# Product brief: batch transfer robot for 300 mm wafers

## Who needs it and why
Builders of carrierless wafer cleaners need a track-mounted robot that moves a full pod of 25 wafers at once between two load ports and a cleaning rotor. We expect to build 60 a year.

## What it must do
- Carry 25 wafers (3.2 kg) per batch, touching them only at the edge.
- Never let cleaned wafers touch a surface that carried uncleaned ones.
- Swap batches at the rotor; there is no place to set one down.
- Report whether any wafer is still aboard after withdrawing.
- Catch wafers lying up to 1.5 mm off centre.
- Repeat its position within ±0.3 mm at the wafer.
- Move one batch in under 20 s.

## What it must fit
- Load ports: 505 mm apart, on one long side of the track. The rotor is on the other side, with its loading position up to 170 mm higher.
- Pods: 25 slots at 10 mm pitch, shelf tips 250 mm apart.
- Port face: 166 mm in front of the seated wafers' centre. Only the wafer supports may cross it.
- Advance from withdrawn to seated: at least 440 mm.
- Host frame: six M10 anchors, three pairs at 370 mm pitch, 270 mm across. The frame may be 8 mm out of level.
- Host services: motor drives, 24 V, and suction at 0.2 bar.

## Limits
- Fixed track: 1,200 × 520 mm.
- Height when lowered: 1,150 mm.
- Turning circle, loaded and withdrawn: 800 mm.
- Net mass: 190 kg.

## Environment, safety and service
- Filtered air at 15 to 35 °C, falling at 0.35 m/s; surfaces are wiped with isopropanol.
- Particles from the drives must stay away from the wafers.
- The host's interlocked enclosure guards people.
- Without power, the robot must hold twice its lifted weight.
- Routine greasing must not disturb taught positions.

# The design

**Two batches in one turning circle**

The cleanliness rule and the swap at the rotor settle the first question: I need two wafer holders, one for uncleaned and one for cleaned batches. What remains is how to arrange them.

Stacking them is the obvious way to save floor. One fork stands 273 mm high from its mounting face to its cap, with its top at 1,025 mm. A second above it would reach 1,298 mm, against a limit of 1,150.

Side by side and facing the same way, the holders need about 310 mm between centres to keep the wafers apart. Both must serve both ports, so the travel grows by 310 mm. My carriage takes 276 mm of rail and needs 516 mm of travel, so the rails become 1,102 mm long. The motor takes another 114 mm beyond them, which makes 1,216 mm and breaks the 1,200 limit.

So the arms point opposite ways on a turning head, 256 mm apart across it. Withdrawn, the two wafer centres lie diagonally about 365 mm apart, which leaves 65 mm between wafer edges. A half turn swaps the batches.

A single long slide per arm would be simpler. However, its fixed rails would have to lie under the fork's guide blocks at full reach. Even for a 440 mm advance, that puts their outer corners about 350 mm ahead of the turning axis and 195 mm to the side. The bare rails then sweep the whole 800 mm circle, with no room left for end stops and covers. I therefore use two stages: the stage moves 250 mm on the head, and the fork moves another 250 mm on the stage.

**One motor for two stages**

A 100 W servo drives each stage through a 1.6:1 belt and a 12 × 10 ball screw. The fork needs no motor of its own. A toothed belt runs round two idlers on the stage, its lower run clamped to the head and its upper run to the fork, so the fork moves twice as far as the stage. A second motor would add another moving cable close under the wafers.

The stage rides on 4 mm legs that pass through 6 mm slits in the head's cover, and the fork on 3 mm legs through 5 mm slits. The drives can then stay covered. Four 5 mm dowels locate each stage on its legs and carry the arm's moment; the screws only draw the joint together. Stage plate and reach carrier are drilled and reamed together, so they must be kept as a pair.

**Getting 25 blades between 25 wafers**

Each blade is 180 mm wide, which leaves 35 mm to the shelf tips on either side. It is 2 mm thick, and 3.45 mm over its tip rests. With a 0.775 mm wafer in a 10 mm pitch, that leaves (10 − 3.45 − 0.775) / 2 = 2.9 mm above and below.

Sag eats into this, so I choose alumina. Under its own weight, an aluminium blade of the same shape would sag 3.7 times as much (370/3.9 against 69/2.7, stiffness over density).

Grooved combs could set the pitch, but the blades need play to slide in. Instead each blade's 7 mm root carries two ground 3 mm lands, and the next blade rests on them. At 0.005 mm a land, the top blade is at worst 0.12 mm out. A cap clamps the stack. Two 6 mm pins locate it, one through a round hole and one through a slot in each blade. The combs only guide. The thick root ends 7 mm behind the wafers' rear edge.

Three PEEK rests hold each wafer by its edge. Their 38° ramps lead it into a 301.4 mm pocket.

**Lift, turn and travel**

The column, the head and both forks weigh about 104 kg by estimate. With two batches that is 110 kg, or 1,080 N. A 400 W servo giving 1.27 N·m on a 4 mm lead lifts 2π × 1.27 / 0.004 × 0.88 = 1,755 N at 200 mm/s. A 10 mm lead would be faster but would lift only 700 N. The column rises between two 15 mm gussets, with 2 mm of room on each side. They stand on the carriage and hold the 25 mm back plate that carries the lift's rails.

The head turns on a crossed roller bearing with an 80 mm bore, so leads and hoses pass up the middle. The drive is a 50:1 gearbox followed by a 2:1 belt. The wafer centre swings at 643 mm, where the gearbox's 3 arcmin of backlash would be 0.56 mm; the belt halves it to 0.28.

Travel uses a 16 × 16 ball screw. At 600 mm/s it turns at 2,250 rpm, whereas a 10 mm lead would need 3,600 from a 3,000 rpm motor. At that speed the carriage's 133 kg bring 24 J, and the motor's peak push adds 8 J over the 12.5 mm stroke. Each end has a 41 J shock absorber. A runaway at the motor's 3,000 rpm would reach 800 mm/s and bring 43 J before any push. From the first powered run, the host's travel drive must therefore trip at 650 mm/s, where the sum is 28.1 + 8.4 = 36.5 J, and 38.6 J with the turning screw and motor (about 0.65 kg·cm²). That is close to 41 J for an estimated mass, so the loaded carriage must be weighed before that run.

**Keeping dirt below the wafers**

The lowest wafer sits at 773 mm and the stage covers end at 729 mm, so every drive is below the wafers. Hoses draw air from the head, both stages and the track. The covers are 304 stainless sheet, which stands wiping.

**Making sixty a year**

At this volume the frame pieces are milled from 6061-T6 plate and anodised. The base's rail seats, shoulders and screw pads are cut in one set-up, which keeps them true to each other. Pocket corners carry cutter radii.

Covers are laser-cut and folded, with bend radii equal to the thickness and reliefs where folds meet. Bridges hold the long slits until folding is done.

The 3,000 blades a year are cut and ground from thicker fired plate, which removes camber and shrinkage. The 9,000 rests justify moulds. The sensor posts are 7075-T6, which springs back from a harder knock.

I buy the motors, gearbox, brake, screws, guides, bearings, belts, absorbers, cable chain and sensors.

**Building it up**

The base gets its levelling bolts, stops, rails, screw, motor and trays. The carriage and gussets follow, then the lift, built on its back plate and lowered between them. The chain, the bench-built turning unit, and the column's upper covers and deck come next.

The head goes on with both reach drives fitted. The stages, the spine that carries their hoses, and the sensor posts follow. The column's front cover closes once the leads and hoses are plugged in. Last come the empty fork frames. Blades slide in from the front, lowest first, then the pins and the cap. A fork is emptied the same way, because it has no handle and would tip if lifted whole.

**Check against the brief**

I keep each sliding axis 3 mm off its stops in work.

- **25 wafers, 3.2 kg:** met in count, with 25 blades a fork; the loaded arm is to be tested.
- **Ports 505 mm apart:** met, with 510 mm of travel.
- **Both sides of the track:** met; the head turns from −150° to 180° and needs ±90°.
- **Rotor 170 mm higher:** met, with 188 mm left after a 6 mm pick.
- **Advance of 440 mm:** met, with 488 mm.
- **Port face:** met; over its screw heads, the stage's nose stops 25 mm short of it at full reach. At only 440 mm of advance it stops 1 mm short, so the host should use the full advance.
- **Pod entry:** to be tested. I estimate a 1.25 mm drop at the loaded tips, which leaves about 1.6 mm.
- **Edge contact, separate surfaces and batch swap:** met. The three rests support only about a tenth of the wafer's edge, far less than a continuous ledge, so the pocket needs its own acceptance test.
- **Catching 1.5 mm off centre:** to be tested. The ramps catch 1.8 mm toward a tip rest, the worst direction, but a position error of 0.3 mm would use up that margin. The tip rests therefore need longer ramps before release, and any height this adds must be taken off the pod-entry gap.
- **Wafers aboard:** to be tested. The post's beam passes only about 3 mm inside the wafers' edge. It shows that something is aboard, not how many wafers.
- **±0.3 mm:** to be tested. Backlash alone can use 0.28 of the 0.6 mm band.
- **20 s:** to be tested; the moves add up to about 6 s at full speed, before acceleration and settling.
- **Track 1,200 × 520 mm:** met, at 1,070 × 458 over the screw heads.
- **Height 1,150 mm:** met, at 1,037, or 1,046 with the short levelling bolts fully jacked.
- **Turning circle 800 mm:** met, at 694 over the blade tips.
- **190 kg:** met on estimate. My tally by groups gives 166 kg, which is also the figure in the specification; it must be weighed.
- **Anchors and 8 mm of levelling:** met. The M10 screws pass through six hollow bolts, in three pairs at 370 mm pitch and 270 mm across, that jack at least 9 mm.
- **Holding twice the weight:** met by calculation. The 2 N·m brake holds 2π × 2 / 0.004 = 3,140 N, or 2.9 times the weight.
- **Particles:** to be tested. Air enters the open slits slowly, so some dust will escape while an arm runs, and I rely on the downflow to carry it away. Whether that is enough stays open: the air speed in the slits must be worked out from the hoses' suction, and the slits narrowed or the hoses enlarged if dust reaches the wafers.
- **Greasing:** met. A plain stage cover would shut in the forks' guides, so each has four plugged 8 mm holes in its ends, in line with the blocks' grease holes. The rear blocks are greased with the arm withdrawn and the front ones at full reach. Each then stands 214 − 186.4 + 3 = 31 mm inside the cover's end, and the straight way to it runs 3 mm over the rail and 3 mm under the fork's carrier, enough for a 3 mm nozzle. With the head along the track and the carriage at the opposite end, the arm reaches out over the track, clear of the ports. Ports and windows reach the other guides and the nuts with forks and stages in place.
- **Temperature, wiping and host services:** to be tested in the host, with its drives, 24 V supply and suction connected.

design.py (build123d, millimetres) builds the pieces and their assembly, and ends with product, the parts list, where each made piece names the folder of its shop programs. Its other words: bodies: what moves as one, the first standing still; joins: how the copies of a body hold; joints: a tree, each at 0 in the pose drawn; stops: copies that meet at the end of a range; loops: pins that close a linkage; couples: gears, screws, belts and cables; order: each copy with the way it comes from, and how far; show: about six seconds of the product at work; stands: false if it is held, hung or bolted down; mounted: what a wall, door or bench holds; part_of: the larger machine; carries: the load of its use; yearly: how many are made in a year; spec: the ratings, loads, sizes and flows of such a product; drives: what moves each axis; tools: tool points with their payload; harnesses: wires and cables with their ends, holds and runs, cut to length; tolerances: datums, sizes and fits that matter, by piece. Part 1 of 9:

FILE: design.py
"""Track-mounted batch transfer robot for 300 mm wafers: travel, lift, turn and two opposed telescopic arms."""

import math
from functools import cache
from typing import NamedTuple

from build123d import *


# Heights (_Z) count from the base's underside. In plan, track pieces are drawn about the base's middle, carriage, column and
# head pieces about the turning axis, arm pieces about the arm's centre line, stage pieces about the stage's middle, and fork
# pieces from the fork's rear face.

UP, DOWN, RIGHT, LEFT, BACK, FRONT = (0, 0, 1), (0, 0, -1), (1, 0, 0), (-1, 0, 0), (0, 1, 0), (0, -1, 0)
SIDES = (-1, 1)
CUT = Mode.SUBTRACT
STANDING = (Align.CENTER, Align.CENTER, Align.MIN)

# ---------------------------------------------------------------- axes
CARRIAGE_X, TRAVEL_FROM, TRAVEL_TO = 78, -256, 260  # two load ports 505 apart lie between the limit switches
LIFT_STROKE = 200
TURN_RANGE = (-150, 180)  # the controller's; the switches trip 1 degree beyond it
REACH_STROKE, REACH_OUT, REACH_FORCE = 250, 126, 280  # of a stage; its fork goes twice as far

# ---------------------------------------------------------------- sheet
SKIN, COVER_T, TRAY_T, STRAP_T = 1, 1.5, 2, 3  # every inside bend radius equals the thickness
SEAM, CORNER_GAP = 0.3, 0.2

# ---------------------------------------------------------------- track
BASE_X, BASE_Y, BASE_T, BASE_BREAK = 412.5, 155, 25, 0.5
STEP_Y, SEAT_Z, SHOULDER_H = 110, 53, 3
CHANNEL_Y, CHANNEL_Z = 62, 27
EYES = ((310, -135), (332, 142))  # and their mirror images; the slings rise clear of the head when it stands across the track
LEDGE_HOLE_Y, LEDGE_HOLES, FLANGE_HOLE_AT = 101, {8: (-300, 0, 300), 6: (-350, 350)}, (-132, -118)
TRACK_RAIL_L, TRACK_RAIL_Y, TRACK_BLOCK_X = 820, 80, 96
TRACK_SCREW_X, TRACK_SCREW_Y, TRACK_SCREW_Z = -333, -10, 69
TRACK_MOTOR_X, COUPLING_X = -430, -411
COUPLING_D, COUPLING_L, COUPLING_HUB = 32, 40, 13
BRACKET_W, BRACKET_T, BRACKET_RIB, BRACKET_TOE_X, BRACKET_TOE_Z, BRACKET_TOP_Z = 90, 10, 8, -372, 48, 99  # the carriage clears the ribs with the absorber pressed home
NUT_HOUSING_L = 50
LEVEL_X, LEVEL_Y, LEVEL_D, LEVEL_PITCH, LEVEL_BORE = 370, 135, 20, 1.5, 11
LEVEL_HEX, LEVEL_HEAD, LEVEL_SHORT, LEVEL_LONG = 21, 12, 56, 78
LEVEL_RELIEF_D, LEVEL_RELIEF_W = 17.7, 3  # lets the lock nut run up to the head, so that a short bolt jacks 9
GUIDE_L, GUIDE_W, GUIDE_H = 28, 20, 16
END_TRAY_X, END_TRAY_Y, END_TRAY_Z, END_TRAY_LIP_Z = 533, (-130, 265), 2, 22
END_TRAY_WINDOWS, END_TRAY_RIM = ((-85, -45), (45, 105), (140, 280)), 28
DUCT_X, DUCT_Y, DUCT_W, DUCT_H, DUCT_WALL = 300, 43, 25, 45, 1.5
DUCT_HOLES, DUCT_HOLE_D, DUCT_HOLE_PITCH, DUCT_HOLE_RISE, DUCT_TOP_HOLE_X = 6, 10, 100, 10, -236
STRAP_W, STRAP_Y, STRAP_TOP_Z = 50, -118, 105
STOP_L, STOP_W, STOP_H, STOP_AXIS = 36, 20, 36, 28
ABSORBER_Y, ABSORBER_Z, STRIKER_L, STRIKER_W = -51, 42, 20, 18
ABSORBER_D, ABSORBER_PITCH, ABSORBER_BODY, ABSORBER_L, ABSORBER_STROKE, ABSORBER_ROD, ABSORBER_BUTTON, ABSORBER_NUT = 20, 1.5, 79, 101.5, 12.5, 6.3, (15, 7), (24, 6)
HOLDER_L, HOLDER_W, HOLDER_FOOT_T, HOLDER_TOE_Y = 25, 28, 12, 16
BUFFER_D, BUFFER_H, BUFFER_STUD = 15, 12, 6
CHAIN_TRAY_X, CHAIN_TRAY_Y, CHAIN_TRAY_Z, CHAIN_TRAY_LIP_Z = 383, 280, 10, 35
TRAY_HOLES, TRAY_HOLE_D, TRAY_HOLE_PITCH, TRAY_HOLE_X, TRAY_HOLE_Y = 8, 68, 92, -318, 226
CHAIN_X, CHAIN_Y, CHAIN_END_X, CHAIN_BRACKET_Z = 62, 234, -70, 218  # its first pin is on the track, its last on the carriage
CHAIN_LINKS, CHAIN_PITCH, CHAIN_R, CHAIN_PIN, CHAIN_PLAY = 17, 46, 75, 12, 0.2
CHAIN_W, CHAIN_H, CHAIN_INNER_W, CHAIN_INNER_H, CHAIN_BAR = 73, 35, 57, 25, 18
CHAIN_FOOT_X, CHAIN_FOOT_T, CHAIN_RISE, CHAIN_BOLTS = (18, 50), 3, 18.5, (34, 22)  # of an end bracket, from its pin
CHAIN_TIE_X, CHAIN_EXIT_XS = 18, {"lift": 94, "exhaust": 66, "column": 66}  # where each lane is tied to the chain bracket

# ---------------------------------------------------------------- carriage and lift
CARRIAGE_L, CARRIAGE_W, CARRIAGE_Z, FOOT_Z, FOOT_TOP_Z = 283, 226, 89, 107, 127
GUSSET_X, GUSSET_T, GUSSET_TOE_Z, GUSSET_TOP_Z, GUSSET_TOP_Y = 110, 15, 173, 406, 165
BACK_Y, BACK_REAR_Y, BACK_Z, BACK_BOLT_Y = 168, 193, 62, 180.5
LIFT_CHANNEL_X, LIFT_NOTCH_X = 66, 83
LIFT_RAIL_X, LIFT_RAIL_Z, LIFT_RAIL_L, LIFT_BLOCK_ZS = 88, 70, 355, (109.5, 186)
SADDLE_LEG_X, SADDLE_LEG_Z = (70, 106), (84, 208)
LIFT_SCREW_X, LIFT_Y, LIFT_SHOULDER_Z, LIFT_NUT_Z, NUT_SHELF_T = -31, 151, 356, 116, 24
LIFT_PLATE_Z, LIFT_HOUSING_X, LIFT_HOUSING_Z, LIFT_TOP_Z, LIFT_FRONT_Y = 392, 109.5, 402, 432, 120
LIFT_BUFFER_AT, FOOT_BUFFER_AT = (-56, 127), (60, 60)
LIFT_JOURNAL_HOLE_D, LIFT_ROOF_T = 16, 6
BRAKE_W, BRAKE_H, BRAKE_BOLTS, BRAKE_PILOT = 58, 48, 46, 30
LIFT_OVERRUN = 8  # free at both ends while the buffers give; the column then still clears the track's switches and the anchors' heads
GREASE_PORT_D = 16  # a grease gun's way
LIFT_BELT_PLAY, REACH_BELT_PLAY, FORK_BELT_PLAY = 1.5, 1.5, 1.5  # each way in the slots that tension a belt

# ---------------------------------------------------------------- column and turning unit
COLUMN_X, COLUMN_FRONT_Y, COLUMN_REAR_Y, COLUMN_WALL, SADDLE_Y = 108, -111, 118, 12, 100
COLUMN_Z, HOUSING_Z, HOUSING_TOP_Z, HOUSING_REAR_Y, HOUSING_CHAMFER = FOOT_TOP_Z + BUFFER_H, 402, 484, 112, 11
WALL_X = COLUMN_X - COLUMN_WALL / 2
WINDOW_Y, WINDOW_Z = (-13, 41), (300, 375)
FRONT_COVER_TOP_Z = 414
BEARING_Z, BEARING_BORE, BEARING_D, BEARING_H, BEARING_ROLLERS, BEARING_BOLTS = 481, 80, 165, 22, 124, (97, 148)
TURN_BELT_Z, TUNNEL_Y, TUNNEL_Z, HOUSING_BORE = 449, 56, 466, 134
SPINDLE_D, NECK_D, CABLE_BORE, NECK_PILOT, NECK_BOLTS, PILOT_H = 112, 100, 60, 66, 82, 3
TURN_PLATE_X, TURN_PLATE_Y, TURN_SLIDE_Z, TURN_PLATE_Z, TURN_PLATE_TOP_Z = (-245, -76), 71, 400, 410, 432
TURN_SLIDE_END_X, PINION_HOLE_D = -128, 66
BELT_COVER_Z = (422, 508)
GEARBOX_W, GEARBOX_D, GEARBOX_L, GEARBOX_FLANGE, GEARBOX_SPIGOT, GEARBOX_BOLTS, GEARBOX_SHAFT = 90, 88, 89, 8, 80, 100, 22
GEARBOX_SEAM = 40
GEARBOX_RATIO = 50  # the loaded head then has 7 times the rotor's inertia
PLUG_COVER_X, PLUG_COVER_Y, PLUG_COVER_Z = (-170, -105), (-148, -46), (324, 454)
PILLAR_X, PILLAR_Y = 92, (46, 72)
SHROUD_FLAT, SHROUD_END_Y, SHROUD_TOP_Z, REAR_SHROUD_Z = 73, 60, 550, 412
HOOD_Y, HOOD_X, HOOD_Z, LOW_HOOD_X = 47, 149, 418, 125
HATCH_X, HATCH_Z = 22, (491, 545)
DECK_D, DECK_Z, DECK_TOP_Z, BAND_Z, BAND_GAP = 306, 557, 569, (551, 570), 0.1  # the gap in degrees

# ---------------------------------------------------------------- head
HEAD_X, HEAD_Y, HEAD_Z, HEAD_FLOOR_Z, HEAD_TOP_Z = 250, 204, 610, 622, 671
PLATE_X, PLATE_Y, PLATE_MID_Z = HEAD_X - COVER_T, HEAD_Y - COVER_T, (HEAD_Z + HEAD_FLOOR_Z) / 2
BED_Z, BED_X, BED_Y, BRIDGE_X, BED_CHANNEL_Y, BED_CHANNEL_Z = 630, (-205, 183), (-60, 79), 100, 24, 626  # the head plate is thick under both arms and between them
SWITCH_PAD_X, SWITCH_PAD_W = 225, 20  # the bed runs on under the far reach switch
CENTRE_LIP_X, CENTRE_LIP_H = 232, 9
GREASE_PORT_X, GREASE_PORT_L, GREASE_WINDOW_X, GREASE_WINDOW_Z = -58, 24, 60, (633, 661)
ARM_Y, LEG_Y, LEG_T, SLIT_PLAY, HEAD_SLIT_Z = 128, 66, 4, 1, 630
SIDE_DUCT_X, SIDE_DUCT_Y, SIDE_DUCT_LIP_Y = 200, 222, 186
PEDESTAL_T, PEDESTAL_Y, END_PLATE_Y = 12, 48, 43
SPINE_X, SPINE_Y, SPINE_FLOOR_Y, SPINE_SEAM_X, SPINE_END_T = 321, 37.5, 46, -239, 8
SPINE_FLOOR_Z, SPINE_Z, SPINE_SKIRT_Z, SPINE_CAP_Z, SPINE_TOP_Z, SPINE_STEP_Y = 676, 683, 733, 750, 755, (17, 25)
SPINE_WEB_T, SPINE_BAR_X, SPINE_BAR_W, SPINE_BORE, SPINE_BOSS_D = 8, 176, 10, 48, 58
POST_X, POST_T, POST_Y, POST_W, POST_TIP_Y = 35, 8, 297, 17, 242
POST_Z, POST_KNEE_Z, POST_ARM_Z, POST_TOP_Z = 608.5, 697, 1019, 1037
POST_FOOT_X, POST_FOOT_Y, POST_FOOT_T = (33, 70), (165, 183), 6
FIBRE_HEAD_ZS, FIBRE_HEAD_T, FIBRE_LENS_Y, FIBRE_TIE_ZS = (688, 1028), 4, 13, (652, 778, 890, 992)
LEAD_COVER_X, LEAD_COVER_Y, CENTRE_TRAY_X, CENTRE_TRAY_Y, UNDER_Z, BRIM = (-234, -88), (-46, -6), (108, 168), 48, 589, 11
LEAD_NOTCH_X, LEAD_NOTCH_Z = (-185, -162), 600
JUNCTION_X, JUNCTION_Y, JUNCTION_Z = (43, 106), (-102, -43), 574
DOG_X, DOG_W, DOG_KEY = (-76, -52), 14, 4
DOG_PLAY = 0.16  # in its keyway; less than its screws have, so that a flank takes the blow
POINTER_X, POINTER_TIP_X, POINTER_Y, POINTER_W, POINTER_Z = (-114, -96), -126, 68, 12, 572
CORNER_L, CORNER_W, CORNER_H = 22, 14, 45
TURN_STOP_R, LEVER_T, LEVER_W, LEVER_PIVOT_Z, LEVER_TOP_Z, LEVER_SLOT = 74, 12, 16, 518, 586, 54  # the dog meets it 2 degrees beyond either end of the turn
TURN_BUFFER_D, TURN_BUFFER_H, TURN_BUFFER_STUD, TURN_BUFFER_Z = 25, 20, 8, 542
YOKE_T, YOKE_L, YOKE_Z, YOKE_THROAT_Z = 26, 88, 510, 527

# ---------------------------------------------------------------- arm
ARM_RAIL_L, REACH_RAIL_Y, FORK_RAIL_Y, ARM_BLOCK_X = 380, 44, 60, 32
CARRIER_HOME_X, CARRIER_L, CARRIER_T, BOSS_Y, BOSS_Z = -199, 126, 8, 22, (628, 661)
CARRIER_X = CARRIER_HOME_X + REACH_OUT
REACH_SCREW_Z, REACH_MOTOR_Z = 644, 587
NUT_PLATE_W, NUT_PLATE_T = 45, 4
DRIVE_PLATE_T, DRIVE_PLATE_Y, DRIVE_PLATE_Z, PULLEY_COVER_X = 10, (-21, 58), (564, 666), -282
STAGE_HOME_X, STAGE_X, STAGE_Y = -30, 214, 81
STAGE_Z, STAGE_WING_Z, STAGE_DECK_Z, STAGE_TOP_Z, STAGE_NOSE_X, STAGE_SLIT_Z = 673, 684, 693, 729, 148, 711
STAGE_WELL_X, STAGE_WELL_Y, STAGE_WELL_Z, TRENCH_X, TRENCH_Y, TRENCH_Z, STAGE_LUG_L = 209, 33, 691, 204, 8, 681, 12
STAGE_RIB_X, STAGE_RIB_T, STAGE_RIB_Z, ANCHOR_NECK_T, ANCHOR_HEAD_Z = 176, 9, 707, 4, 677.5
STAGE_DUCT_X, STAGE_DUCT_Y, STAGE_DUCT_HOLE_D, STAGE_DUCT_HOLE_Z = (-194, 202), 96, 5.5, 702
NOZZLE_X, NOZZLE_L, NOZZLE_Y, NOZZLE_PORT_Y, NOZZLE_Z, NOZZLE_BORE_Z, NOZZLE_BORE = -106, 28, 108, 100, (694, 731), 702, 8
CLAMP_W, CLAMP_T, CLAMP_GROOVE, CLAMP_BOLT_Y, ANCHOR_FOOT_X = 24, 4, (2, 1.3), 8, (208, 232)
GREASE_PLUG_D, GREASE_PLUG_L, GREASE_PLUG_HEAD = 8, 5, (11, 1.5)  # the head stands no prouder than the screws beside it
IDLER_BRACKET_Y, IDLER_BRACKET_Z, IDLER_HEEL_X = (8, 30), 719.5, 206
FORK_HOME_X, FORK_CARRIER_L, FORK_LEG_Y, FORK_LEG_T = -195, 133, 40.5, 3
FORK_WAIST_X, FORK_NOTCH_Y = (20, 120), 36  # the carrier's ends reach past the idlers
MOUNT_L, MOUNT_Y, CHEEK_L, MOUNT_Z, CHEEK_TOP_Z, MOUNT_TOP_Z = 147, 76, 98, 732, 742, 752
MOUNT_BOSS_L, MOUNT_BOSS_Y = 5, 29

# ---------------------------------------------------------------- fork: 300 mm wafers in 25 slots at 10 mm, as SEMI M1 and E47.1
# At full reach the wafer's centre leads the stage's nose by 196 and the fork mount by 208; a load port's face, SEMI E62, is 166 from it.
# Over its tip rests a blade is 3.45 thick; the taller rear rest stays behind the wafers' edge.
SLOTS, SLOT_PITCH, BLADE_T, POCKET_D, WAFER_X = 25, 10, 2, 301.4, 355  # the wafer's seat on three rests
WAFER_D, WAFER_KG = 300, 0.128
FORK_BASE_Z, BLADE_Z, CAP_T, CAP_RELIEF_Y, CAP_RELIEF_H = 760, 770, 10, 36, 4
CAP_GAP = 0.4  # over the combs, so that the cap's screws squeeze the stack
ROOT_L, ROOT_Y, ROOT_T, ROOT_STEP_X, ROOT_PLAY, ROOT_CHAMFER = 90, 55.5, 7, 198, 0.3, 0.5
LAND_X, LAND_Y, LAND_H = (10, ROOT_L), (34, 52.5), SLOT_PITCH - ROOT_T  # ground to the pitch within 0.005
TOP_BLADE_Z = BLADE_Z + (SLOTS - 1) * SLOT_PITCH + BLADE_T
STACK_Z, CAP_Z = BLADE_Z + BLADE_T - ROOT_T, TOP_BLADE_Z + LAND_H
COMB_Y, COMB_FOOT_Y, COMB_FOOT_Z = (53.2, 63), 75, 769
ROOT_WINDOW_X, ROOT_WINDOW_Y = (10, 190), 42
BLADE_L, BLADE_Y, PRONG_W, CROTCH_X, SHOULDER_X, BLADE_HOLE_X, BLADE_HOLE_D = 489, 90, 12, 454, (178, 208), 420, 40
BLADE_WINDOW_X, BLADE_WINDOW_Y = (300, 392), 70
REST_D, REST_PIN, REST_PEG, REST_SEAT, REST_YS, REAR_REST_Y = 10, 5, 4, 0.6, (40, BLADE_Y - PRONG_W / 2), 46
REST_H, REAR_REST_H, RAMP_ANGLE = 1.45, 2.6, 38  # a wafer slides home from 1.8 off centre toward a tip rest, and from 3.2 toward the rear one
LOCK_PIN_D, LOCK_PIN_L, LOCK_PIN_X, LOCK_PIN_Z, LOCK_HOLE_D, LOCK_SLOT_PLAY = 6, 264, 55, 756, 6.05, 0.5
LOCK_SEAT_DRILL, REAM_SHORT = 5.8, 0.6  # the pins' seats are reamed to this short of their drilled floors

# ---------------------------------------------------------------- sensors and what holds the cables
SENSOR_RAIL_L, SENSOR_RAIL_W, SENSOR_RAIL_BOLTS, SENSOR_W = 80, 10, 20, 13.4
SENSOR_FOOT_W, SENSOR_FOOT_Y = 13, 13.5  # of the short switch
FLAG_X, FLAG_Y, HOME_OFFSET = 55, CARRIAGE_W / 2 + TRAY_T / 2, 50
VANE_GAP, LIMIT_LEAD, HOME_STEP = 7, 2, 30  # a limit switch cuts the drive LIMIT_LEAD before the stop that brakes the axis
TRACK_VANE_W, VANE_W, TURN_VANE_ANGLE = 20, 12, 19.5  # each vane keeps its switch dark until the stop is pressed home
LIFT_SENSOR_X, LIFT_VANE_Z, LIFT_FLAG_NECK_Y, LIFT_LEAD_X, LIFT_LEAD_HOLE_Z = 50, 67, (146, 155), 18, 272
TURN_SENSOR_R, TURN_VANE_R, TURN_LEAD, TURN_HOME_STEP, TURN_FLAG_ANGLE, TURN_FLAG_W = 94, 93.3, 1, 12, 156, 10
SPINDLE_FLAT_X, SPINDLE_FLAT_Z = 54, 542
REACH_FLAG_Y = LEG_Y + LEG_T / 2 + TRAY_T / 2
REACH_VANE_X = 153  # from the carrier's rear: the stage uncovers the near switches when it is out, and the far one when it is home
BOARD_X, BOARD_L, BOARD_W, BOARD_T, BOARD_RIM, STANDOFF_H = -208, 44, 88, 1.6, 4.5, 6
BOARD_HATCH_X, BOARD_HATCH_YS, BOARD_HATCH_RIM_T, BOARD_HATCH_R = (-232, -168), (47, 58), 5, 8.5
AMPLIFIER_X, AMPLIFIER_Y, AMPLIFIER_PORT_ZS, FIBRE_HOLE_AT = (-76, -6), -213, (618, 624), (23, 621)
SADDLE_H, TIE_W, TIE_T = 7, 4.8, 1.3
TRACK_TIE_ZS, TURN_TIE_ZS = (-41, -66), (-21, -41)
LOOM_BAR_X, LOOM_BAR_YS, LOOM_BAR_Z, LOOM_BAR_W, LOOM_BAR_T = 131, (-50, -30, 40), 301, 16, 5
LOOP_YS = {"column": -14, "exhaust": 24}  # where the lift's loops hang from the bar
SILL_TIE_Y = 32
FRONT_RUN_X, FRONT_RUN_Z, SIDE_RUN_Y, PAIR_GAP = 72, 427, -71, 16
LANE_PITCH, DIVIDER_T = 18.5, 1.2
LANES = {name: CHAIN_Y + LANE_PITCH * (k - 1) for k, name in enumerate(("lift", "exhaust", "column"))}  # side by side in the chain
TRAY_LANES, LANE_TIES, TIE_BRIDGE_W = {"track": (-305, 140, 183), "sensors": (-103, 115, 170)}, 5, 6  # first tie, pitch and y beside the chain
COIL_X, COIL_Y = 516, 24  # where the spare length is tied down
LEAD_HOLE_X, LEAD_HOLE_D = 127, 34
AMPLIFIER_LEAD_X, AMPLIFIER_LEAD_Z = -94, 634
FIBRE_GROMMET, LEAD_GROMMET = (16, 12), (8, 5)  # hole and bore

# ---------------------------------------------------------------- exhaust
PORT_D, PORT_PITCH, PORT_CORE, PORT_DEPTH, FITTING_STUD = 9.73, 0.907, 8.8, 8, 6  # ports G1/8, ISO 228
DUCT_END_L, DUCT_END_RIM, DUCT_SLEEVE_D = 18, 3, 8
INTAKE_YS, INTAKE_Z, INTAKE_H, INTAKE_FLANGE_T, INTAKE_TOP_Z = (16, 32), 360, 16, 10, 392


# ================================================================ catalogue sizes
class Guide(NamedTuple):
    name: str
    width: float
    height: float
    waist: float
    pitch: float
    bolt: int
    sink: float
    top: float
    gap: float
    block_w: float
    block_l: float
    steel_l: float
    holes: float
    deep: float
    grams_m: float
    grams: float


class Servo(NamedTuple):
    name: str
    square: float
    bolts: float
    bolt: int
    spigot: float
    flange: float
    shaft: float
    shaft_l: float
    length: float
    grams: float


class BallScrew(NamedTuple):
    d: float
    lead: float
    thread: float
    journal: float
    end: float
    end_l: float
    tail: float
    nut_d: float
    nut_l: float
    flange: float
    flats: float
    bolts: float
    bolt: int
    angle: float
    grams: float


class Support(NamedTuple):
    size: int
    height: float
    axis: float
    ears: float
    bearing: float
    bearing_w: float


class Belt(NamedTuple):
    pitch: int
    width: float
    teeth: int
    first: int
    second: int


class Circlip(NamedTuple):
    t: float
    groove: float
    lug: float
    lug_w: float
    back: float
    hole: float
    gap: float
    grams: float


class Hose(NamedTuple):
    d: int
    bore: int
    inserted: float  # into a push-in fitting
    flats: float  # of a straight fitting
    height: float
    axis: float  # of an elbow
    reach: float


TRACK_GUIDE = Guide("25, low, 26.5 kN", 23, 22, 16.6, 60, 6, 9, 36, 5.5, 48, 84, 58, 35, 8, 3210, 460)
LIFT_GUIDE = Guide("15, standard, 11.4 kN", 15, 15, 11, 60, 4, 5.3, 28, 4.3, 34, 61.4, 39.4, 26, 5, 1450, 180)
ARM_GUIDE = Guide("miniature 15, long, 6.37 kN", 15, 10, 12.6, 40, 3, 4.5, 16, 4, 32, 58.8, 43.4, 25, 4, 1060, 92)
SERVO_100 = Servo("AC servo motor 40 flange, 200 V, 0.1 kW, 3000 rpm", 40, 46, 4, 30, 5, 8, 25, 82, 480)
SERVO_200 = Servo("AC servo motor 60 flange, 200 V, 0.2 kW, 3000 rpm, medium inertia", 60, 70, 5, 50, 7.5, 14, 30, 94, 1100)
SERVO_400 = Servo("AC servo motor 60 flange, 200 V, 0.4 kW, 3000 rpm", 60, 70, 5, 50, 7.5, 14, 30, 100, 1300)
TRACK_SCREW = BallScrew(16, 16, 680, 12, 10, 15, 10, 32, 38, 53, 38, 42, 4, 30, 228)
LIFT_SCREW = BallScrew(16, 4, 270, 12, 10, 66, 10, 28, 40, 48, 40, 38, 5, 45, 190)
REACH_SCREW = BallScrew(12, 10, 410, 10, 8, 23, 8, 24, 40, 40, 30, 32, 4, 45, 137)
JOURNAL_L, LOCK_THREAD, NUT_FLANGE_T, NUT_NIPPLE, BALL_D, BALL_CIRCLE = 36, 12, 10, 6, 3.2, 16.6
SUPPORT_12, SUPPORT_10 = Support(12, 43, 25, 35, 26, 8), Support(10, 39, 22, 32.5, 22, 7)
TAIL_SUPPORTS, TAIL_L, CIRCLIP_PLAY = {10: SUPPORT_12, 8: SUPPORT_10}, 11, 0.1  # by the diameter of a screw's tail
CIRCLIPS = {10: Circlip(1, 9.6, 3.3, 3, 1.8, 1.5, 2.4, 0.4), 8: Circlip(0.8, 7.6, 3.2, 2.4, 1.5, 1.2, 1.8, 0.2)}  # DIN 471
SUPPORT_W, SUPPORT_TOP_W, SUPPORT_BOLTS, FIXED_L, FREE_L = 60, 35, 46, 25, 20
FLANGED_W, FLANGED_PILOT, FLANGED_SEAT, FLANGED_BACK = 42, 34, 19, 29
LIFT_BELT, TURN_BELT = Belt(5, 9, 50, 24, 24), Belt(5, 25, 129, 36, 72)
REACH_BELT, FORK_BELT = Belt(3, 9, 69, 32, 20), Belt(3, 9, 276, 24, 24)
TOOTH = {3: (0.8, 0.38, 1.15), 5: (1.17, 0.57, 1.94)}  # HTD belts: back and land from the pitch line, tooth depth
PULLEY_HUB_L, PULLEY_FLANGE_T, PULLEY_PLAY = 7, 1.2, 0.7
KEYS = {10: (3, 1.2), 14: (5, 2), 22: (6, 2.5)}  # DIN 6885, by the shaft: width, and height above the shaft
LIFT_KEY_L, KEYWAY_PLAY = 18, 0.3
MAIN_HOSE = Hose(8, 6, 18.5, 14, 21, 15, 23.5)
STAGE_HOSE = Hose(6, 4, 17, 13, 19, 14, 21)
BRANCH_L, BRANCH_PITCH = 38, 13  # of a Y fitting
PITCH = {2: 0.4, 3: 0.5, 4: 0.7, 5: 0.8, 6: 1, 8: 1.25, 10: 1.5}
CLEARANCE = {2: 2.4, 3: 3.4, 4: 4.5, 5: 5.5, 6: 6.6, 8: 9, 10: 11}
CORE = {2: 1.6, 3: 2.5, 4: 3.3, 5: 4.2, 6: 5, 8: 6.8, 10: 8.5}
CAP_HEAD = {2: (3.8, 1.5), 3: (5.5, 2.5), 4: (7, 3), 5: (8.5, 4), 6: (10, 5), 8: (13, 6), 10: (16, 8)}  # diameter, key
BUTTON_HEAD = {3: (5.7, 2), 4: (7.6, 2.5), 5: (9.5, 3)}
DOWEL_SLIP, DOWEL_SLOT_PLAY = 0.05, 1  # a slip hole over its pin's size, and a slot's room each way along it
CLINCH = {3: (4.2, 6.3, 1.5), 4: (5.4, 7.9, 2), 5: (6.4, 8.7, 2)}  # shank, body and height; the nuts are hardened, for stainless sheet


# ================================================================ belts and chain
def belt_radii(belt):
    return belt.first * belt.pitch / math.tau, belt.second * belt.pitch / math.tau


@cache
def belt_span(belt):
    """The distance between the pulleys at which the belt is taut, and the slant of its runs."""
    (r1, r2), slant = belt_radii(belt), 0
    for _ in range(20):
        span = (belt.teeth * belt.pitch - r1 * (math.pi + 2 * slant) - r2 * (math.pi - 2 * slant)) / (2 * math.cos(slant))
        slant = math.asin((r1 - r2) / span)
    return span, slant


def belt_point(belt, s, out=0):
    """The point s along the loop, clockwise from the top of the first pulley, and out beyond the pitch line."""
    (r1, r2), (span, a) = belt_radii(belt), belt_span(belt)
    run, wrap = span * math.cos(a), r2 * (math.pi - 2 * a)
    if s < run:
        return (r1 + out) * math.sin(a) + s * math.cos(a), (r1 + out) * math.cos(a) - s * math.sin(a)
    if s < run + wrap:
        turn = math.pi / 2 - a - (s - run) / r2
        return span + (r2 + out) * math.cos(turn), (r2 + out) * math.sin(turn)
    s -= run + wrap
    if s < run:
        return span + (r2 + out) * math.sin(a) - s * math.cos(a), -(r2 + out) * math.cos(a) - s * math.sin(a)
    turn = a - math.pi / 2 - (s - run) / r1
    return (r1 + out) * math.cos(turn), (r1 + out) * math.sin(turn)


def pulley_places(belt):
    """Both pulleys in the belt's frame, turned so that their grooves take its teeth."""
    span = belt_span(belt)[0]
    (x1, y1), (x2, y2) = (belt_point(belt, (k + 0.5) * belt.pitch) for k in (belt.teeth - 2, int(span / belt.pitch) + 2))
    return Rot(0, 0, math.degrees(math.atan2(y1, x1))), Pos(span, 0, 0) * Rot(0, 0, math.degrees(math.atan2(y2, x2 - span)))


CHAIN_BEND = 2 * math.degrees(math.asin(CHAIN_PITCH / 2 / CHAIN_R))  # of one pin, from straight to its stop


def chain_pins(headings):
    pins = [(CHAIN_X, CHAIN_TRAY_Z + CHAIN_RISE)]
    for heading in map(math.radians, headings):
        pins.append((pins[-1][0] + CHAIN_PITCH * math.cos(heading), pins[-1][1] + CHAIN_PITCH * math.sin(heading)))
    return pins


def least(enough, low, high):
    """The least value between low and high that is enough."""
    for _ in range(30):
        middle = (low + high) / 2
        low, high = (low, middle) if enough(middle) else (middle, high)
    return high


@cache
def chain_headings(travel):
    """Of each link from the fixed end: the chain lies in its tray, bends up on its stops, and climbs straight to the carriage."""
    def climbing(lying):
        def headings(slope):
            return [min(180, max(slope, 180 - CHAIN_BEND * (k - lying))) for k in range(CHAIN_LINKS)]
        return headings(least(lambda slope: chain_pins(headings(slope))[-1][1] > CHAIN_BRACKET_Z + CHAIN_RISE, 0, 90))
    return climbing(least(lambda lying: chain_pins(climbing(lying))[-1][0] < CARRIAGE_X + travel + CHAIN_END_X, 0, CHAIN_LINKS - 6))


def chain_bends(travel):
    headings = [180, *chain_headings(travel), 0]
    return [a - b for a, b in zip(headings, headings[1:])]


# ================================================================ places
def aimed(origin, way, across=None):
    """A place whose z points along way and whose x points across."""
    return Plane(origin=origin, z_dir=way, x_dir=across).location


TRACK = Location()
COLUMN = Pos(CARRIAGE_X, 0, 0)
HALVES = (Rot(0, 0, 0), Rot(0, 0, 180))  # the head is alike after half a turn
ARMS = [half * Pos(0, -ARM_Y, 0) for half in HALVES]
STAGE = Pos(STAGE_HOME_X + REACH_OUT, 0, 0)
FORK = Pos(FORK_HOME_X + REACH_OUT, 0, 0)


def tail_place(screw, support):
    return Pos(0, 0, screw.thread + support.bearing_w / 2)


def nipple_seat(guide):
    return aimed((guide.block_l / 2, 0, (guide.top + guide.height) / 2), RIGHT, UP)


def nut_nipple_seat(screw):
    """An angled nipple on it points along the track's screw, and downward on a reach screw."""
    return aimed((0.5 - screw.flange / 2, 0, -NUT_FLANGE_T / 2), LEFT, DOWN if screw is TRACK_SCREW else FRONT)


def nipple_bend(d):
    """Where the head of an angled nipple leaves its body."""
    return aimed((d / 4, 0, 1.4 * d), RIGHT, BACK)


LEVEL_PLACES = [(k * LEVEL_X, s * LEVEL_Y) for k in (-1, 0, 1) for s in SIDES]
GUIDE_PLACES = [half * Pos(s * (BASE_X - GUIDE_L / 2), -BASE_Y, 0) for half in HALVES for s in SIDES]
TRACK_RAILS = [Pos(0, s * TRACK_RAIL_Y, SEAT_Z) for s in SIDES]
TRACK_BLOCKS = [Pos(k * TRACK_BLOCK_X, 0, 0) * rail * HALVES[k < 0] for k in SIDES for rail in TRACK_RAILS]
TRACK_SCREW_AT = aimed((TRACK_SCREW_X, TRACK_SCREW_Y, TRACK_SCREW_Z), RIGHT, BACK)
TRACK_TAIL_AT = TRACK_SCREW_AT * tail_place(TRACK_SCREW, SUPPORT_12)
TRACK_NUT_AT = aimed((-NUT_HOUSING_L / 2, TRACK_SCREW_Y, TRACK_SCREW_Z), RIGHT, BACK)
TRACK_MOTOR_AT = aimed((TRACK_MOTOR_X, TRACK_SCREW_Y, TRACK_SCREW_Z), RIGHT, DOWN)
ABSORBERS = [aimed((end + s * STRIKER_L / 2, ABSORBER_Y, ABSORBER_Z), (-s, 0, 0), BACK) for end, s in zip((TRAVEL_FROM, TRAVEL_TO), SIDES)]  # at their buttons
PAD_L, PAD_XS = FIXED_L + 4, (TRACK_SCREW_X - 2 - FIXED_L / 2, TRACK_TAIL_AT.position.X)
HOLDERS = [Pos(x - s * (PAD_L + HOLDER_L) / 2, 0, 0) for x, s in zip(PAD_XS, SIDES)]  # each stands against a pad of the base
STOP_BUFFER_AT = aimed((0, 0, STOP_AXIS), RIGHT)
CHAIN_PLACES = [Pos(x, CHAIN_Y, z) * Rot(0, -heading, 0) for (x, z), heading in zip(chain_pins(chain_headings(0)), [*chain_headings(0), 0])]  # the links, then the moving end
CHAIN_FIXED_AT = Pos(CHAIN_PLACES[0].position)

LIFT_RAILS = [aimed((s * LIFT_RAIL_X, BACK_Y, LIFT_RAIL_Z + LIFT_RAIL_L / 2), FRONT, UP) for s in SIDES]
LIFT_BLOCKS = [aimed((s * LIFT_RAIL_X, BACK_Y, z), FRONT, nipple) for z, nipple in zip(LIFT_BLOCK_ZS, (DOWN, UP)) for s in SIDES]
LIFT_SCREW_AT = aimed((LIFT_SCREW_X, LIFT_Y, LIFT_SHOULDER_Z), DOWN, RIGHT)
LIFT_TAIL_AT = LIFT_SCREW_AT * tail_place(LIFT_SCREW, SUPPORT_12)
LIFT_NUT_AT = aimed((LIFT_SCREW_X, LIFT_Y, LIFT_NUT_Z), UP, BACK)  # its nipple points under the raised column
LIFT_MOTOR_X = LIFT_SCREW_X + belt_span(LIFT_BELT)[0]
LIFT_MOTOR_AT = Pos(LIFT_MOTOR_X, LIFT_Y, LIFT_PLATE_Z)
LIFT_BELT_AT = Pos(LIFT_SCREW_X, LIFT_Y, LIFT_HOUSING_Z + 15)
BRAKE_AT = Pos(LIFT_SCREW_X, LIFT_Y, LIFT_TOP_Z)
LIFT_KEYS = [aimed((-LIFT_SCREW.end / 2, 0, LIFT_SHOULDER_Z - z), LEFT, UP) for z in (LIFT_BELT_AT.position.Z - PULLEY_HUB_L / 2, LIFT_TOP_Z + 13)]  # on the screw, for pulley and brake
TOP_BUFFER = aimed((*LIFT_BUFFER_AT, LIFT_PLATE_Z), DOWN)
FOOT_BUFFERS = [Pos(s * FOOT_BUFFER_AT[0], FOOT_BUFFER_AT[1], FOOT_TOP_Z) for s in SIDES]

GEARBOX_X = -belt_span(TURN_BELT)[0]
GEARBOX_AT = Pos(GEARBOX_X, 0, TURN_SLIDE_Z)
TURN_MOTOR_AT = GEARBOX_AT * Pos(0, 0, -GEARBOX_L) * Rot(0, 0, 180)
TURN_BELT_AT = Pos(GEARBOX_X, 0, TURN_BELT_Z)
QUARTERS = [Rot(0, 0, 90 * k) for k in range(4)]
PILLAR_MID_Z = (HOUSING_TOP_Z + DECK_Z) / 2
PILLARS = [half * Pos((PILLAR_X + COLUMN_X) / 2, s * sum(PILLAR_Y) / 2, PILLAR_MID_Z) for half in HALVES for s in SIDES]

REACH_RAILS = [Pos(CARRIER_HOME_X + (CARRIER_L + REACH_STROKE) / 2, s * REACH_RAIL_Y, BED_Z) for s in SIDES]
REACH_BLOCKS = [Pos(CARRIER_X + CARRIER_L / 2 + k * ARM_BLOCK_X, s * REACH_RAIL_Y, BED_Z) for k in SIDES for s in SIDES]
CARRIER_Z, FORK_CARRIER_Z = BED_Z + ARM_GUIDE.top, STAGE_DECK_Z + ARM_GUIDE.top
REACH_SCREW_AT = aimed((FLANGED_BACK - PLATE_X, 0, REACH_SCREW_Z), RIGHT, BACK)
REACH_TAIL_AT = REACH_SCREW_AT * tail_place(REACH_SCREW, SUPPORT_10)
REACH_NUT_AT = aimed((CARRIER_X, 0, REACH_SCREW_Z), RIGHT, BACK)
REACH_MOTOR_Y = math.sqrt(belt_span(REACH_BELT)[0] ** 2 - (REACH_SCREW_Z - REACH_MOTOR_Z) ** 2)
REACH_MOTOR_AT = aimed((-PLATE_X, REACH_MOTOR_Y, REACH_MOTOR_Z), LEFT, UP)
REACH_BELT_AT = aimed((-PLATE_X - DRIVE_PLATE_T - 14.4, 0, REACH_SCREW_Z), LEFT, (0, REACH_MOTOR_Y, REACH_MOTOR_Z - REACH_SCREW_Z))
REACH_STOPS = [Pos(x, -REACH_RAIL_Y, HEAD_FLOOR_Z) * half for x, half in zip((CARRIER_HOME_X - BUFFER_H, CARRIER_HOME_X + CARRIER_L + REACH_STROKE + BUFFER_H), HALVES)]
FORK_RAILS = [Pos(0, s * FORK_RAIL_Y, STAGE_DECK_Z) for s in SIDES]
FORK_BLOCKS = [Pos(sum(FORK_WAIST_X) / 2 + k * ARM_BLOCK_X, s * FORK_RAIL_Y, STAGE_DECK_Z) for k in SIDES for s in SIDES]
STAGE_GREASE_HOLES = [aimed((k * STAGE_X, s * FORK_RAIL_Y, STAGE_DECK_Z + nipple_seat(ARM_GUIDE).position.Z), (k, 0, 0)) for k in SIDES for s in SIDES]  # in line with the blocks' own
IDLER_X, IDLER_R = belt_span(FORK_BELT)[0] / 2, belt_radii(FORK_BELT)[0]
IDLER_Z = FORK_CARRIER_Z - TOOTH[3][0] - IDLER_R
ANCHOR_TOP_Z, LAND_R = 2 * IDLER_Z - FORK_CARRIER_Z, IDLER_R - TOOTH[3][1]
FORK_BELT_AT = aimed((-IDLER_X, 0, IDLER_Z), FRONT, RIGHT)
ANCHOR_X, FORK_CLAMP_X = 129, 33  # both a whole number of belt teeth from the idlers
IDLER_BUFFER_AT = aimed((BUFFER_H - FORK_HOME_X - FORK_WAIST_X[0], sum(IDLER_BRACKET_Y) / 2, FORK_CARRIER_Z + 3), LEFT)
REST_R = (POCKET_D + REST_PIN) / 2
RESTS = [(WAFER_X + k * math.sqrt(REST_R**2 - y**2), s * y) for k, y in zip(SIDES, REST_YS) for s in SIDES]
REAR_PEGS = [Pos(x - WAFER_X, y) for x, y in RESTS[:2]]


def limits(first, last, vane, lead=LIMIT_LEAD):
    """Where the limit switches stand for a vane whose middle runs from first to last."""
    return first - vane / 2 + lead, last + vane / 2 - lead


TRACK_LIMITS = limits(FLAG_X + TRAVEL_FROM, FLAG_X + TRAVEL_TO, TRACK_VANE_W)
REACH_LIMITS = limits(CARRIER_HOME_X + REACH_VANE_X, CARRIER_HOME_X + REACH_VANE_X + REACH_STROKE, VANE_W)
LIFT_LIMITS = limits(LIFT_VANE_Z + VANE_W / 2, LIFT_VANE_Z + VANE_W / 2 + LIFT_STROKE, VANE_W)
TURN_LIMITS = limits(*[TURN_FLAG_ANGLE + end for end in TURN_RANGE], TURN_VANE_ANGLE, -TURN_LEAD)
CHANNEL_FLOOR_Y = LIFT_Y + SUPPORT_12.axis
SENSOR_RAILS = [Pos(x - s * HOME_OFFSET / 2, STEP_Y, SEAT_Z) for x, s in zip(TRACK_LIMITS, SIDES)]
SENSORS = {  # first limit, home and second limit of each axis
    "track": [Pos(x, FLAG_Y, SEAT_Z) for x in (TRACK_LIMITS[0], TRACK_LIMITS[0] + HOME_OFFSET, TRACK_LIMITS[1])],
    "lift": [aimed((LIFT_SENSOR_X, CHANNEL_FLOOR_Y, z), FRONT, UP) for z in (LIFT_LIMITS[0], LIFT_LIMITS[0] + HOME_STEP, LIFT_LIMITS[1])],
    "turn": [Rot(0, 0, angle) * aimed((TURN_SENSOR_R, 0, HOUSING_TOP_Z), UP, FRONT) for angle in (TURN_LIMITS[0], TURN_LIMITS[0] + TURN_HOME_STEP, TURN_LIMITS[1])],
    "reach": [Pos(x, REACH_FLAG_Y, BED_Z) for x in (REACH_LIMITS[0], REACH_LIMITS[0] + HOME_STEP, REACH_LIMITS[1])],
}
TURN_FLAG_AT = Rot(0, 0, TURN_FLAG_ANGLE)
TURN_STOP_AT = Rot(0, 0, sum(TURN_RANGE) / 2) * Pos(TURN_STOP_R, 0, 0)
TURN_BUFFERS = [aimed((0, s * (LEVER_W / 2 + TURN_BUFFER_H), TURN_BUFFER_Z), (0, -s, 0)) for s in SIDES]
BOARD_AT = Pos(BOARD_X, 0, HEAD_FLOOR_Z + STANDOFF_H)
BOARD_HOLES = [(k * (BOARD_L / 2 - BOARD_RIM), s * (BOARD_W / 2 - BOARD_RIM)) for k in SIDES for s in SIDES]
DUCT_ENDS = [Pos(0, DUCT_Y, CHANNEL_Z + DUCT_H / 2) * half * Pos(DUCT_X, 0, 0) for half in HALVES]
DUCT_PORT = aimed((DUCT_END_RIM, 0, 0), RIGHT, UP)
INTAKE_X, INTAKE_INNER_X = LOOM_BAR_X + MAIN_HOSE.d - MAIN_HOSE.axis, COLUMN_X - COLUMN_WALL - INTAKE_FLANGE_T
INTAKE_PORTS = [aimed((INTAKE_X, y, INTAKE_Z), RIGHT, DOWN) for y in INTAKE_YS]
INNER_PORTS = [aimed((INTAKE_INNER_X, y, INTAKE_Z), LEFT, DOWN) for y in INTAKE_YS]
NOZZLE_MOUTH, NOZZLE_PORT = aimed((NOZZLE_X, STAGE_Y, NOZZLE_BORE_Z), BACK), aimed((NOZZLE_X, NOZZLE_PORT_Y, NOZZLE_Z[1]), UP, LEFT)
SPINE_END_AT, SPINE_BAR_AT = Pos(SPINE_END_T / 2 - SPINE_X, 0, 0), Pos(SPINE_BAR_X, 0, 0)
SPINE_WEB_Z = SPINE_TOP_Z - SKIN - SPINE_BAR_W
FIBRE_GROMMET_AT = aimed((FIBRE_HOLE_AT[0], -SIDE_DUCT_Y, FIBRE_HOLE_AT[1]), FRONT)
LEAD_GROMMET_AT = aimed((AMPLIFIER_LEAD_X, AMPLIFIER_Y, HEAD_Z - SKIN), DOWN)
TRAY_WEBS = [TRAY_HOLE_X + (k + 0.5) * TRAY_HOLE_PITCH for k in range(TRAY_HOLES)]
TIE_BRIDGES = {lane: [Pos(x + k * pitch, y, CHAIN_TRAY_Z) for k in range(LANE_TIES)] for lane, (x, pitch, y) in TRAY_LANES.items()}

TIE_MOUNTS = {  # by the piece that carries them; the cables run along each one's x
    "Base": {"duct": Pos(DUCT_X + 90, DUCT_Y - 6, CHANNEL_Z) * Rot(0, 0, -20)},
    "Chain tray": {**{f"{name} fixed": Pos(TRAY_WEBS[5], y, CHAIN_TRAY_Z) for name, y in LANES.items()},
                   **{name: Pos(TRAY_WEBS[k], CHAIN_Y + LANE_PITCH / 2, CHAIN_TRAY_Z) for name, k in (("gather", 6), ("trunk", 7))}},
    "Right end tray": {name: aimed((x, y, END_TRAY_Z + TRAY_T), UP, FRONT) for name, x, y in (("tray 1", 430, 115), ("tray 2", 430, -28), ("tray 3", 430, -98), ("coil", COIL_X, COIL_Y))},
    "Sensor post": {f"post {k}": aimed((POST_X, POST_W / 2 - POST_Y, z), LEFT, UP) for k, z in enumerate(FIBRE_TIE_ZS)},
    "Right gusset": {"gusset": aimed((GUSSET_X + GUSSET_T, 142, 362), RIGHT, (0, -1, -3)), "gusset foot": aimed((GUSSET_X + GUSSET_T, 150, 236), RIGHT, (0, 3, -1))},
    "Lift belt housing": {"lift top": Pos(58, 186, LIFT_TOP_Z)},
    "Turn housing": {**{f"front {n}": aimed((s * FRONT_RUN_X, COLUMN_FRONT_Y, FRONT_RUN_Z), FRONT, RIGHT) for n, s in enumerate(SIDES, 1)},
                     "side": aimed((COLUMN_X, SIDE_RUN_Y, FRONT_RUN_Z), RIGHT, BACK), "hood": aimed((COLUMN_X, 0, 438), RIGHT, DOWN)},
    "Back plate": {**{f"channel {n}": aimed((LIFT_LEAD_X, CHANNEL_FLOOR_Y, z), FRONT, UP) for n, z in ((1, 150), (2, 230))},
                   **{name: aimed((x, BACK_REAR_Y, z), BACK, UP) for name, x, z in (("rear", 6, 325), ("rise", -6, 382))}},
    "Right column side": {"outside": aimed((COLUMN_X, -30, 378), RIGHT, DOWN),
                          **{name: aimed((COLUMN_X - COLUMN_WALL, SILL_TIE_Y, z), LEFT, DOWN) for name, z in (("inside", 244), ("sill", WINDOW_Z[0] - 9))}},
    "Column floor": {f"floor {n}": Pos(-32, s * 11, COLUMN_Z + COLUMN_WALL) for n, s in enumerate(SIDES, 1)},
    "Spine web": {f"web {n}": half * aimed((-SPINE_BORE / 2 - 10, -SPINE_WEB_T / 2, SPINE_Z + 7), FRONT, LEFT) for n, half in enumerate(HALVES, 1)},
    "Head plate": {f"{name} {n}": half * at for n, half in enumerate(HALVES, 1) for name, at in (
        ("arm", Pos(-86, 0, BED_Z)), ("motor", aimed((-157, -9, HEAD_Z), DOWN, (3, 1, 0))), ("far", Pos(58, -40, BED_Z)), ("near", Pos(-88, -34, BED_Z)),
        ("intake", Pos(-70, 20, BED_Z)), ("outer", aimed((-77, -160, HEAD_Z), DOWN, BACK)), ("inner", aimed((-88, -54, HEAD_Z), DOWN, BACK)))},
}


# ================================================================ screw patterns: each gives the holes of both pieces and the screws' places
class Screws(NamedTuple):
    head: str
    d: int
    length: float
    grip: float  # what the shank passes before its thread takes
    sink: float  # depth of the counterbore
    places: list  # under each head, z pointing out of the work

    def at(self, *frames):
        return self._replace(places=[frame * place for frame in frames for place in self.places])

    def __add__(self, other):
        return self._replace(places=self.places + other.places)


def cap(d, length, grip, side, points, sink=0):
    """Socket cap screws that go in from that side."""
    return Screws("Cap", d, length, grip, sink, [aimed(point, side) for point in points])


def button(d, length, grip, side, points):
    return cap(d, length, grip, side, points)._replace(head="Button")


class Dowels(NamedTuple):
    d: int
    length: float
    places: list  # on the joint, half of each pin to either side

    def at(self, *frames):
        return self._replace(places=[frame * place for frame in frames for place in self.places])

    def slip_hole(self):
        """Of a pair, the first pin locates the mating piece in a round hole; the second only keeps it from turning, in a slot."""
        return self._replace(d=self.d + DOWEL_SLIP, places=self.places[:1])


def circle(d, count, z, start=0):
    return [(d / 2 * math.cos(a), d / 2 * math.sin(a), z) for a in (math.radians(start + 360 * k / count) for k in range(count))]


def row(count, pitch):
    return [(k - (count - 1) / 2) * pitch for k in range(count)]


def rail_screws(guide, rail_l, length):
    count, grip = int((rail_l - 24) // guide.pitch) + 1, guide.height - guide.sink
    return cap(guide.bolt, length, grip, UP, [(x, 0, grip) for x in row(count, guide.pitch)], guide.sink)


def block_screws(guide, length, grip, sink):
    return cap(guide.bolt, length, grip, UP, [(k * guide.holes / 2, s * guide.holes / 2, guide.top + grip) for k in SIDES for s in SIDES], sink)


def motor_screws(servo, length):
    return cap(servo.bolt, length, servo.flange, DOWN, circle(servo.bolts, 4, -servo.flange, 45))


def nut_screws(screw):
    return cap(screw.bolt, 20, NUT_FLANGE_T, DOWN, [p for s in SIDES for p in circle(screw.bolts, 2, -NUT_FLANGE_T, s * screw.angle)])


def support_screws(support, length, zs=(0,)):
    return cap(6, length, support.ears, BACK, [(s * SUPPORT_BOLTS / 2, support.ears - support.axis, z) for s in SIDES for z in zs])


BUFFER_THREAD = cap(4, BUFFER_STUD, 0, UP, [(0, 0, 0)])
STOP_SCREWS = cap(5, 30, 22, UP, [(x, 0, 22) for x in (-29, -16)], STOP_H - 22)
HOLDER_SCREWS = cap(6, 25, HOLDER_FOOT_T, UP, [(0, TRACK_SCREW_Y + s * 18, CHANNEL_Z + HOLDER_FOOT_T) for s in SIDES])
FIXED_SCREWS, FREE_SCREWS, REACH_TAIL_SCREWS = support_screws(SUPPORT_12, 45, (-8, -21)), support_screws(SUPPORT_12, 45), support_screws(SUPPORT_10, 40)
FLANGED_SCREWS = cap(4, 16, FLANGED_BACK - FLANGED_SEAT, UP, circle(FLANGED_W, 4, -FLANGED_SEAT, 45))

LIFTING_EYES = cap(8, 13, 0, UP, [(k * x, y, BASE_T) for k in SIDES for x, y in EYES])  # DIN 580 M8, 140 kg each, collar 20, ring 36; screwed in only to carry it
SPARE_THREADS = [cap(d, 1.5 * d, 0, UP, [(x, s * LEDGE_HOLE_Y, SEAT_Z) for x in xs for s in SIDES]) for d, xs in LEDGE_HOLES.items()] + [cap(4, 8, 0, UP, [(*FLANGE_HOLE_AT, BASE_T)])]
TRACK_RAIL_SCREWS = rail_screws(TRACK_GUIDE, TRACK_RAIL_L, 25)
TRACK_BLOCK_SCREWS = block_screws(TRACK_GUIDE, 16, 9.5, 8.5).at(*TRACK_BLOCKS)
TRACK_SUPPORT_SCREWS = FIXED_SCREWS.at(TRACK_SCREW_AT) + FREE_SCREWS.at(TRACK_TAIL_AT)
TRACK_NUT_SCREWS = nut_screws(TRACK_SCREW).at(TRACK_NUT_AT)
TRACK_MOTOR_SCREWS = motor_screws(SERVO_200, 16).at(TRACK_MOTOR_AT)
BRACKET_SCREWS = cap(6, 25, BRACKET_T, UP, [(x, TRACK_SCREW_Y + s * 26, CHANNEL_Z + BRACKET_T) for x in (-402, -382) for s in SIDES])
NUT_HOUSING_SCREWS = cap(6, 20, 10, UP, [(x, TRACK_SCREW_Y + s * 23, CARRIAGE_Z + 10) for x in (-3, 17) for s in SIDES], 8)
GUIDE_SCREWS = button(5, 30, GUIDE_W, FRONT, [(s * 7, -GUIDE_W, GUIDE_H / 2) for s in SIDES])
FRONT_SCREWS = button(5, 8, 0, FRONT, [(x, -BASE_Y, 9) for x in (37, 80)])
RING_T = 0.8
EARTH_SCREW = button(4, 10, RING_T, UP, [(401, 138, BASE_T + RING_T)])
END_TRAY_SCREWS = button(5, 12, TRAY_T, RIGHT, [(BASE_X + TRAY_T, y, 14) for y in (-120, 0, 120)])
LIP_SCREWS = {s: button(4, 6, 0, (s, 0, 0), [(s * END_TRAY_X, y - k * 10, 14) for y, k in zip(END_TRAY_Y, SIDES)]) for s in SIDES}
CHAIN_TRAY_SCREWS = button(4, 10, TRAY_T, BACK, [(x, BASE_Y + TRAY_T, 18.5) for x in row(4, 200)])
CHAIN_SCREWS = button(4, 8, CHAIN_FOOT_T, UP, [(CHAIN_BOLTS[0], s * CHAIN_BOLTS[1], CHAIN_FOOT_T - CHAIN_RISE) for s in SIDES])
CHAIN_FIXED_SCREWS, CHAIN_MOVING_SCREWS = CHAIN_SCREWS.at(CHAIN_FIXED_AT), CHAIN_SCREWS.at(COLUMN.inverse() * CHAIN_PLACES[-1])
DUCT_SCREWS = cap(4, 55, DUCT_H, UP, [(s * x, DUCT_Y, CHANNEL_Z + DUCT_H) for x in (170, 198) for s in SIDES])
DUCT_SLEEVES = [place * Pos(0, 0, -DUCT_H) for place in DUCT_SCREWS.places]
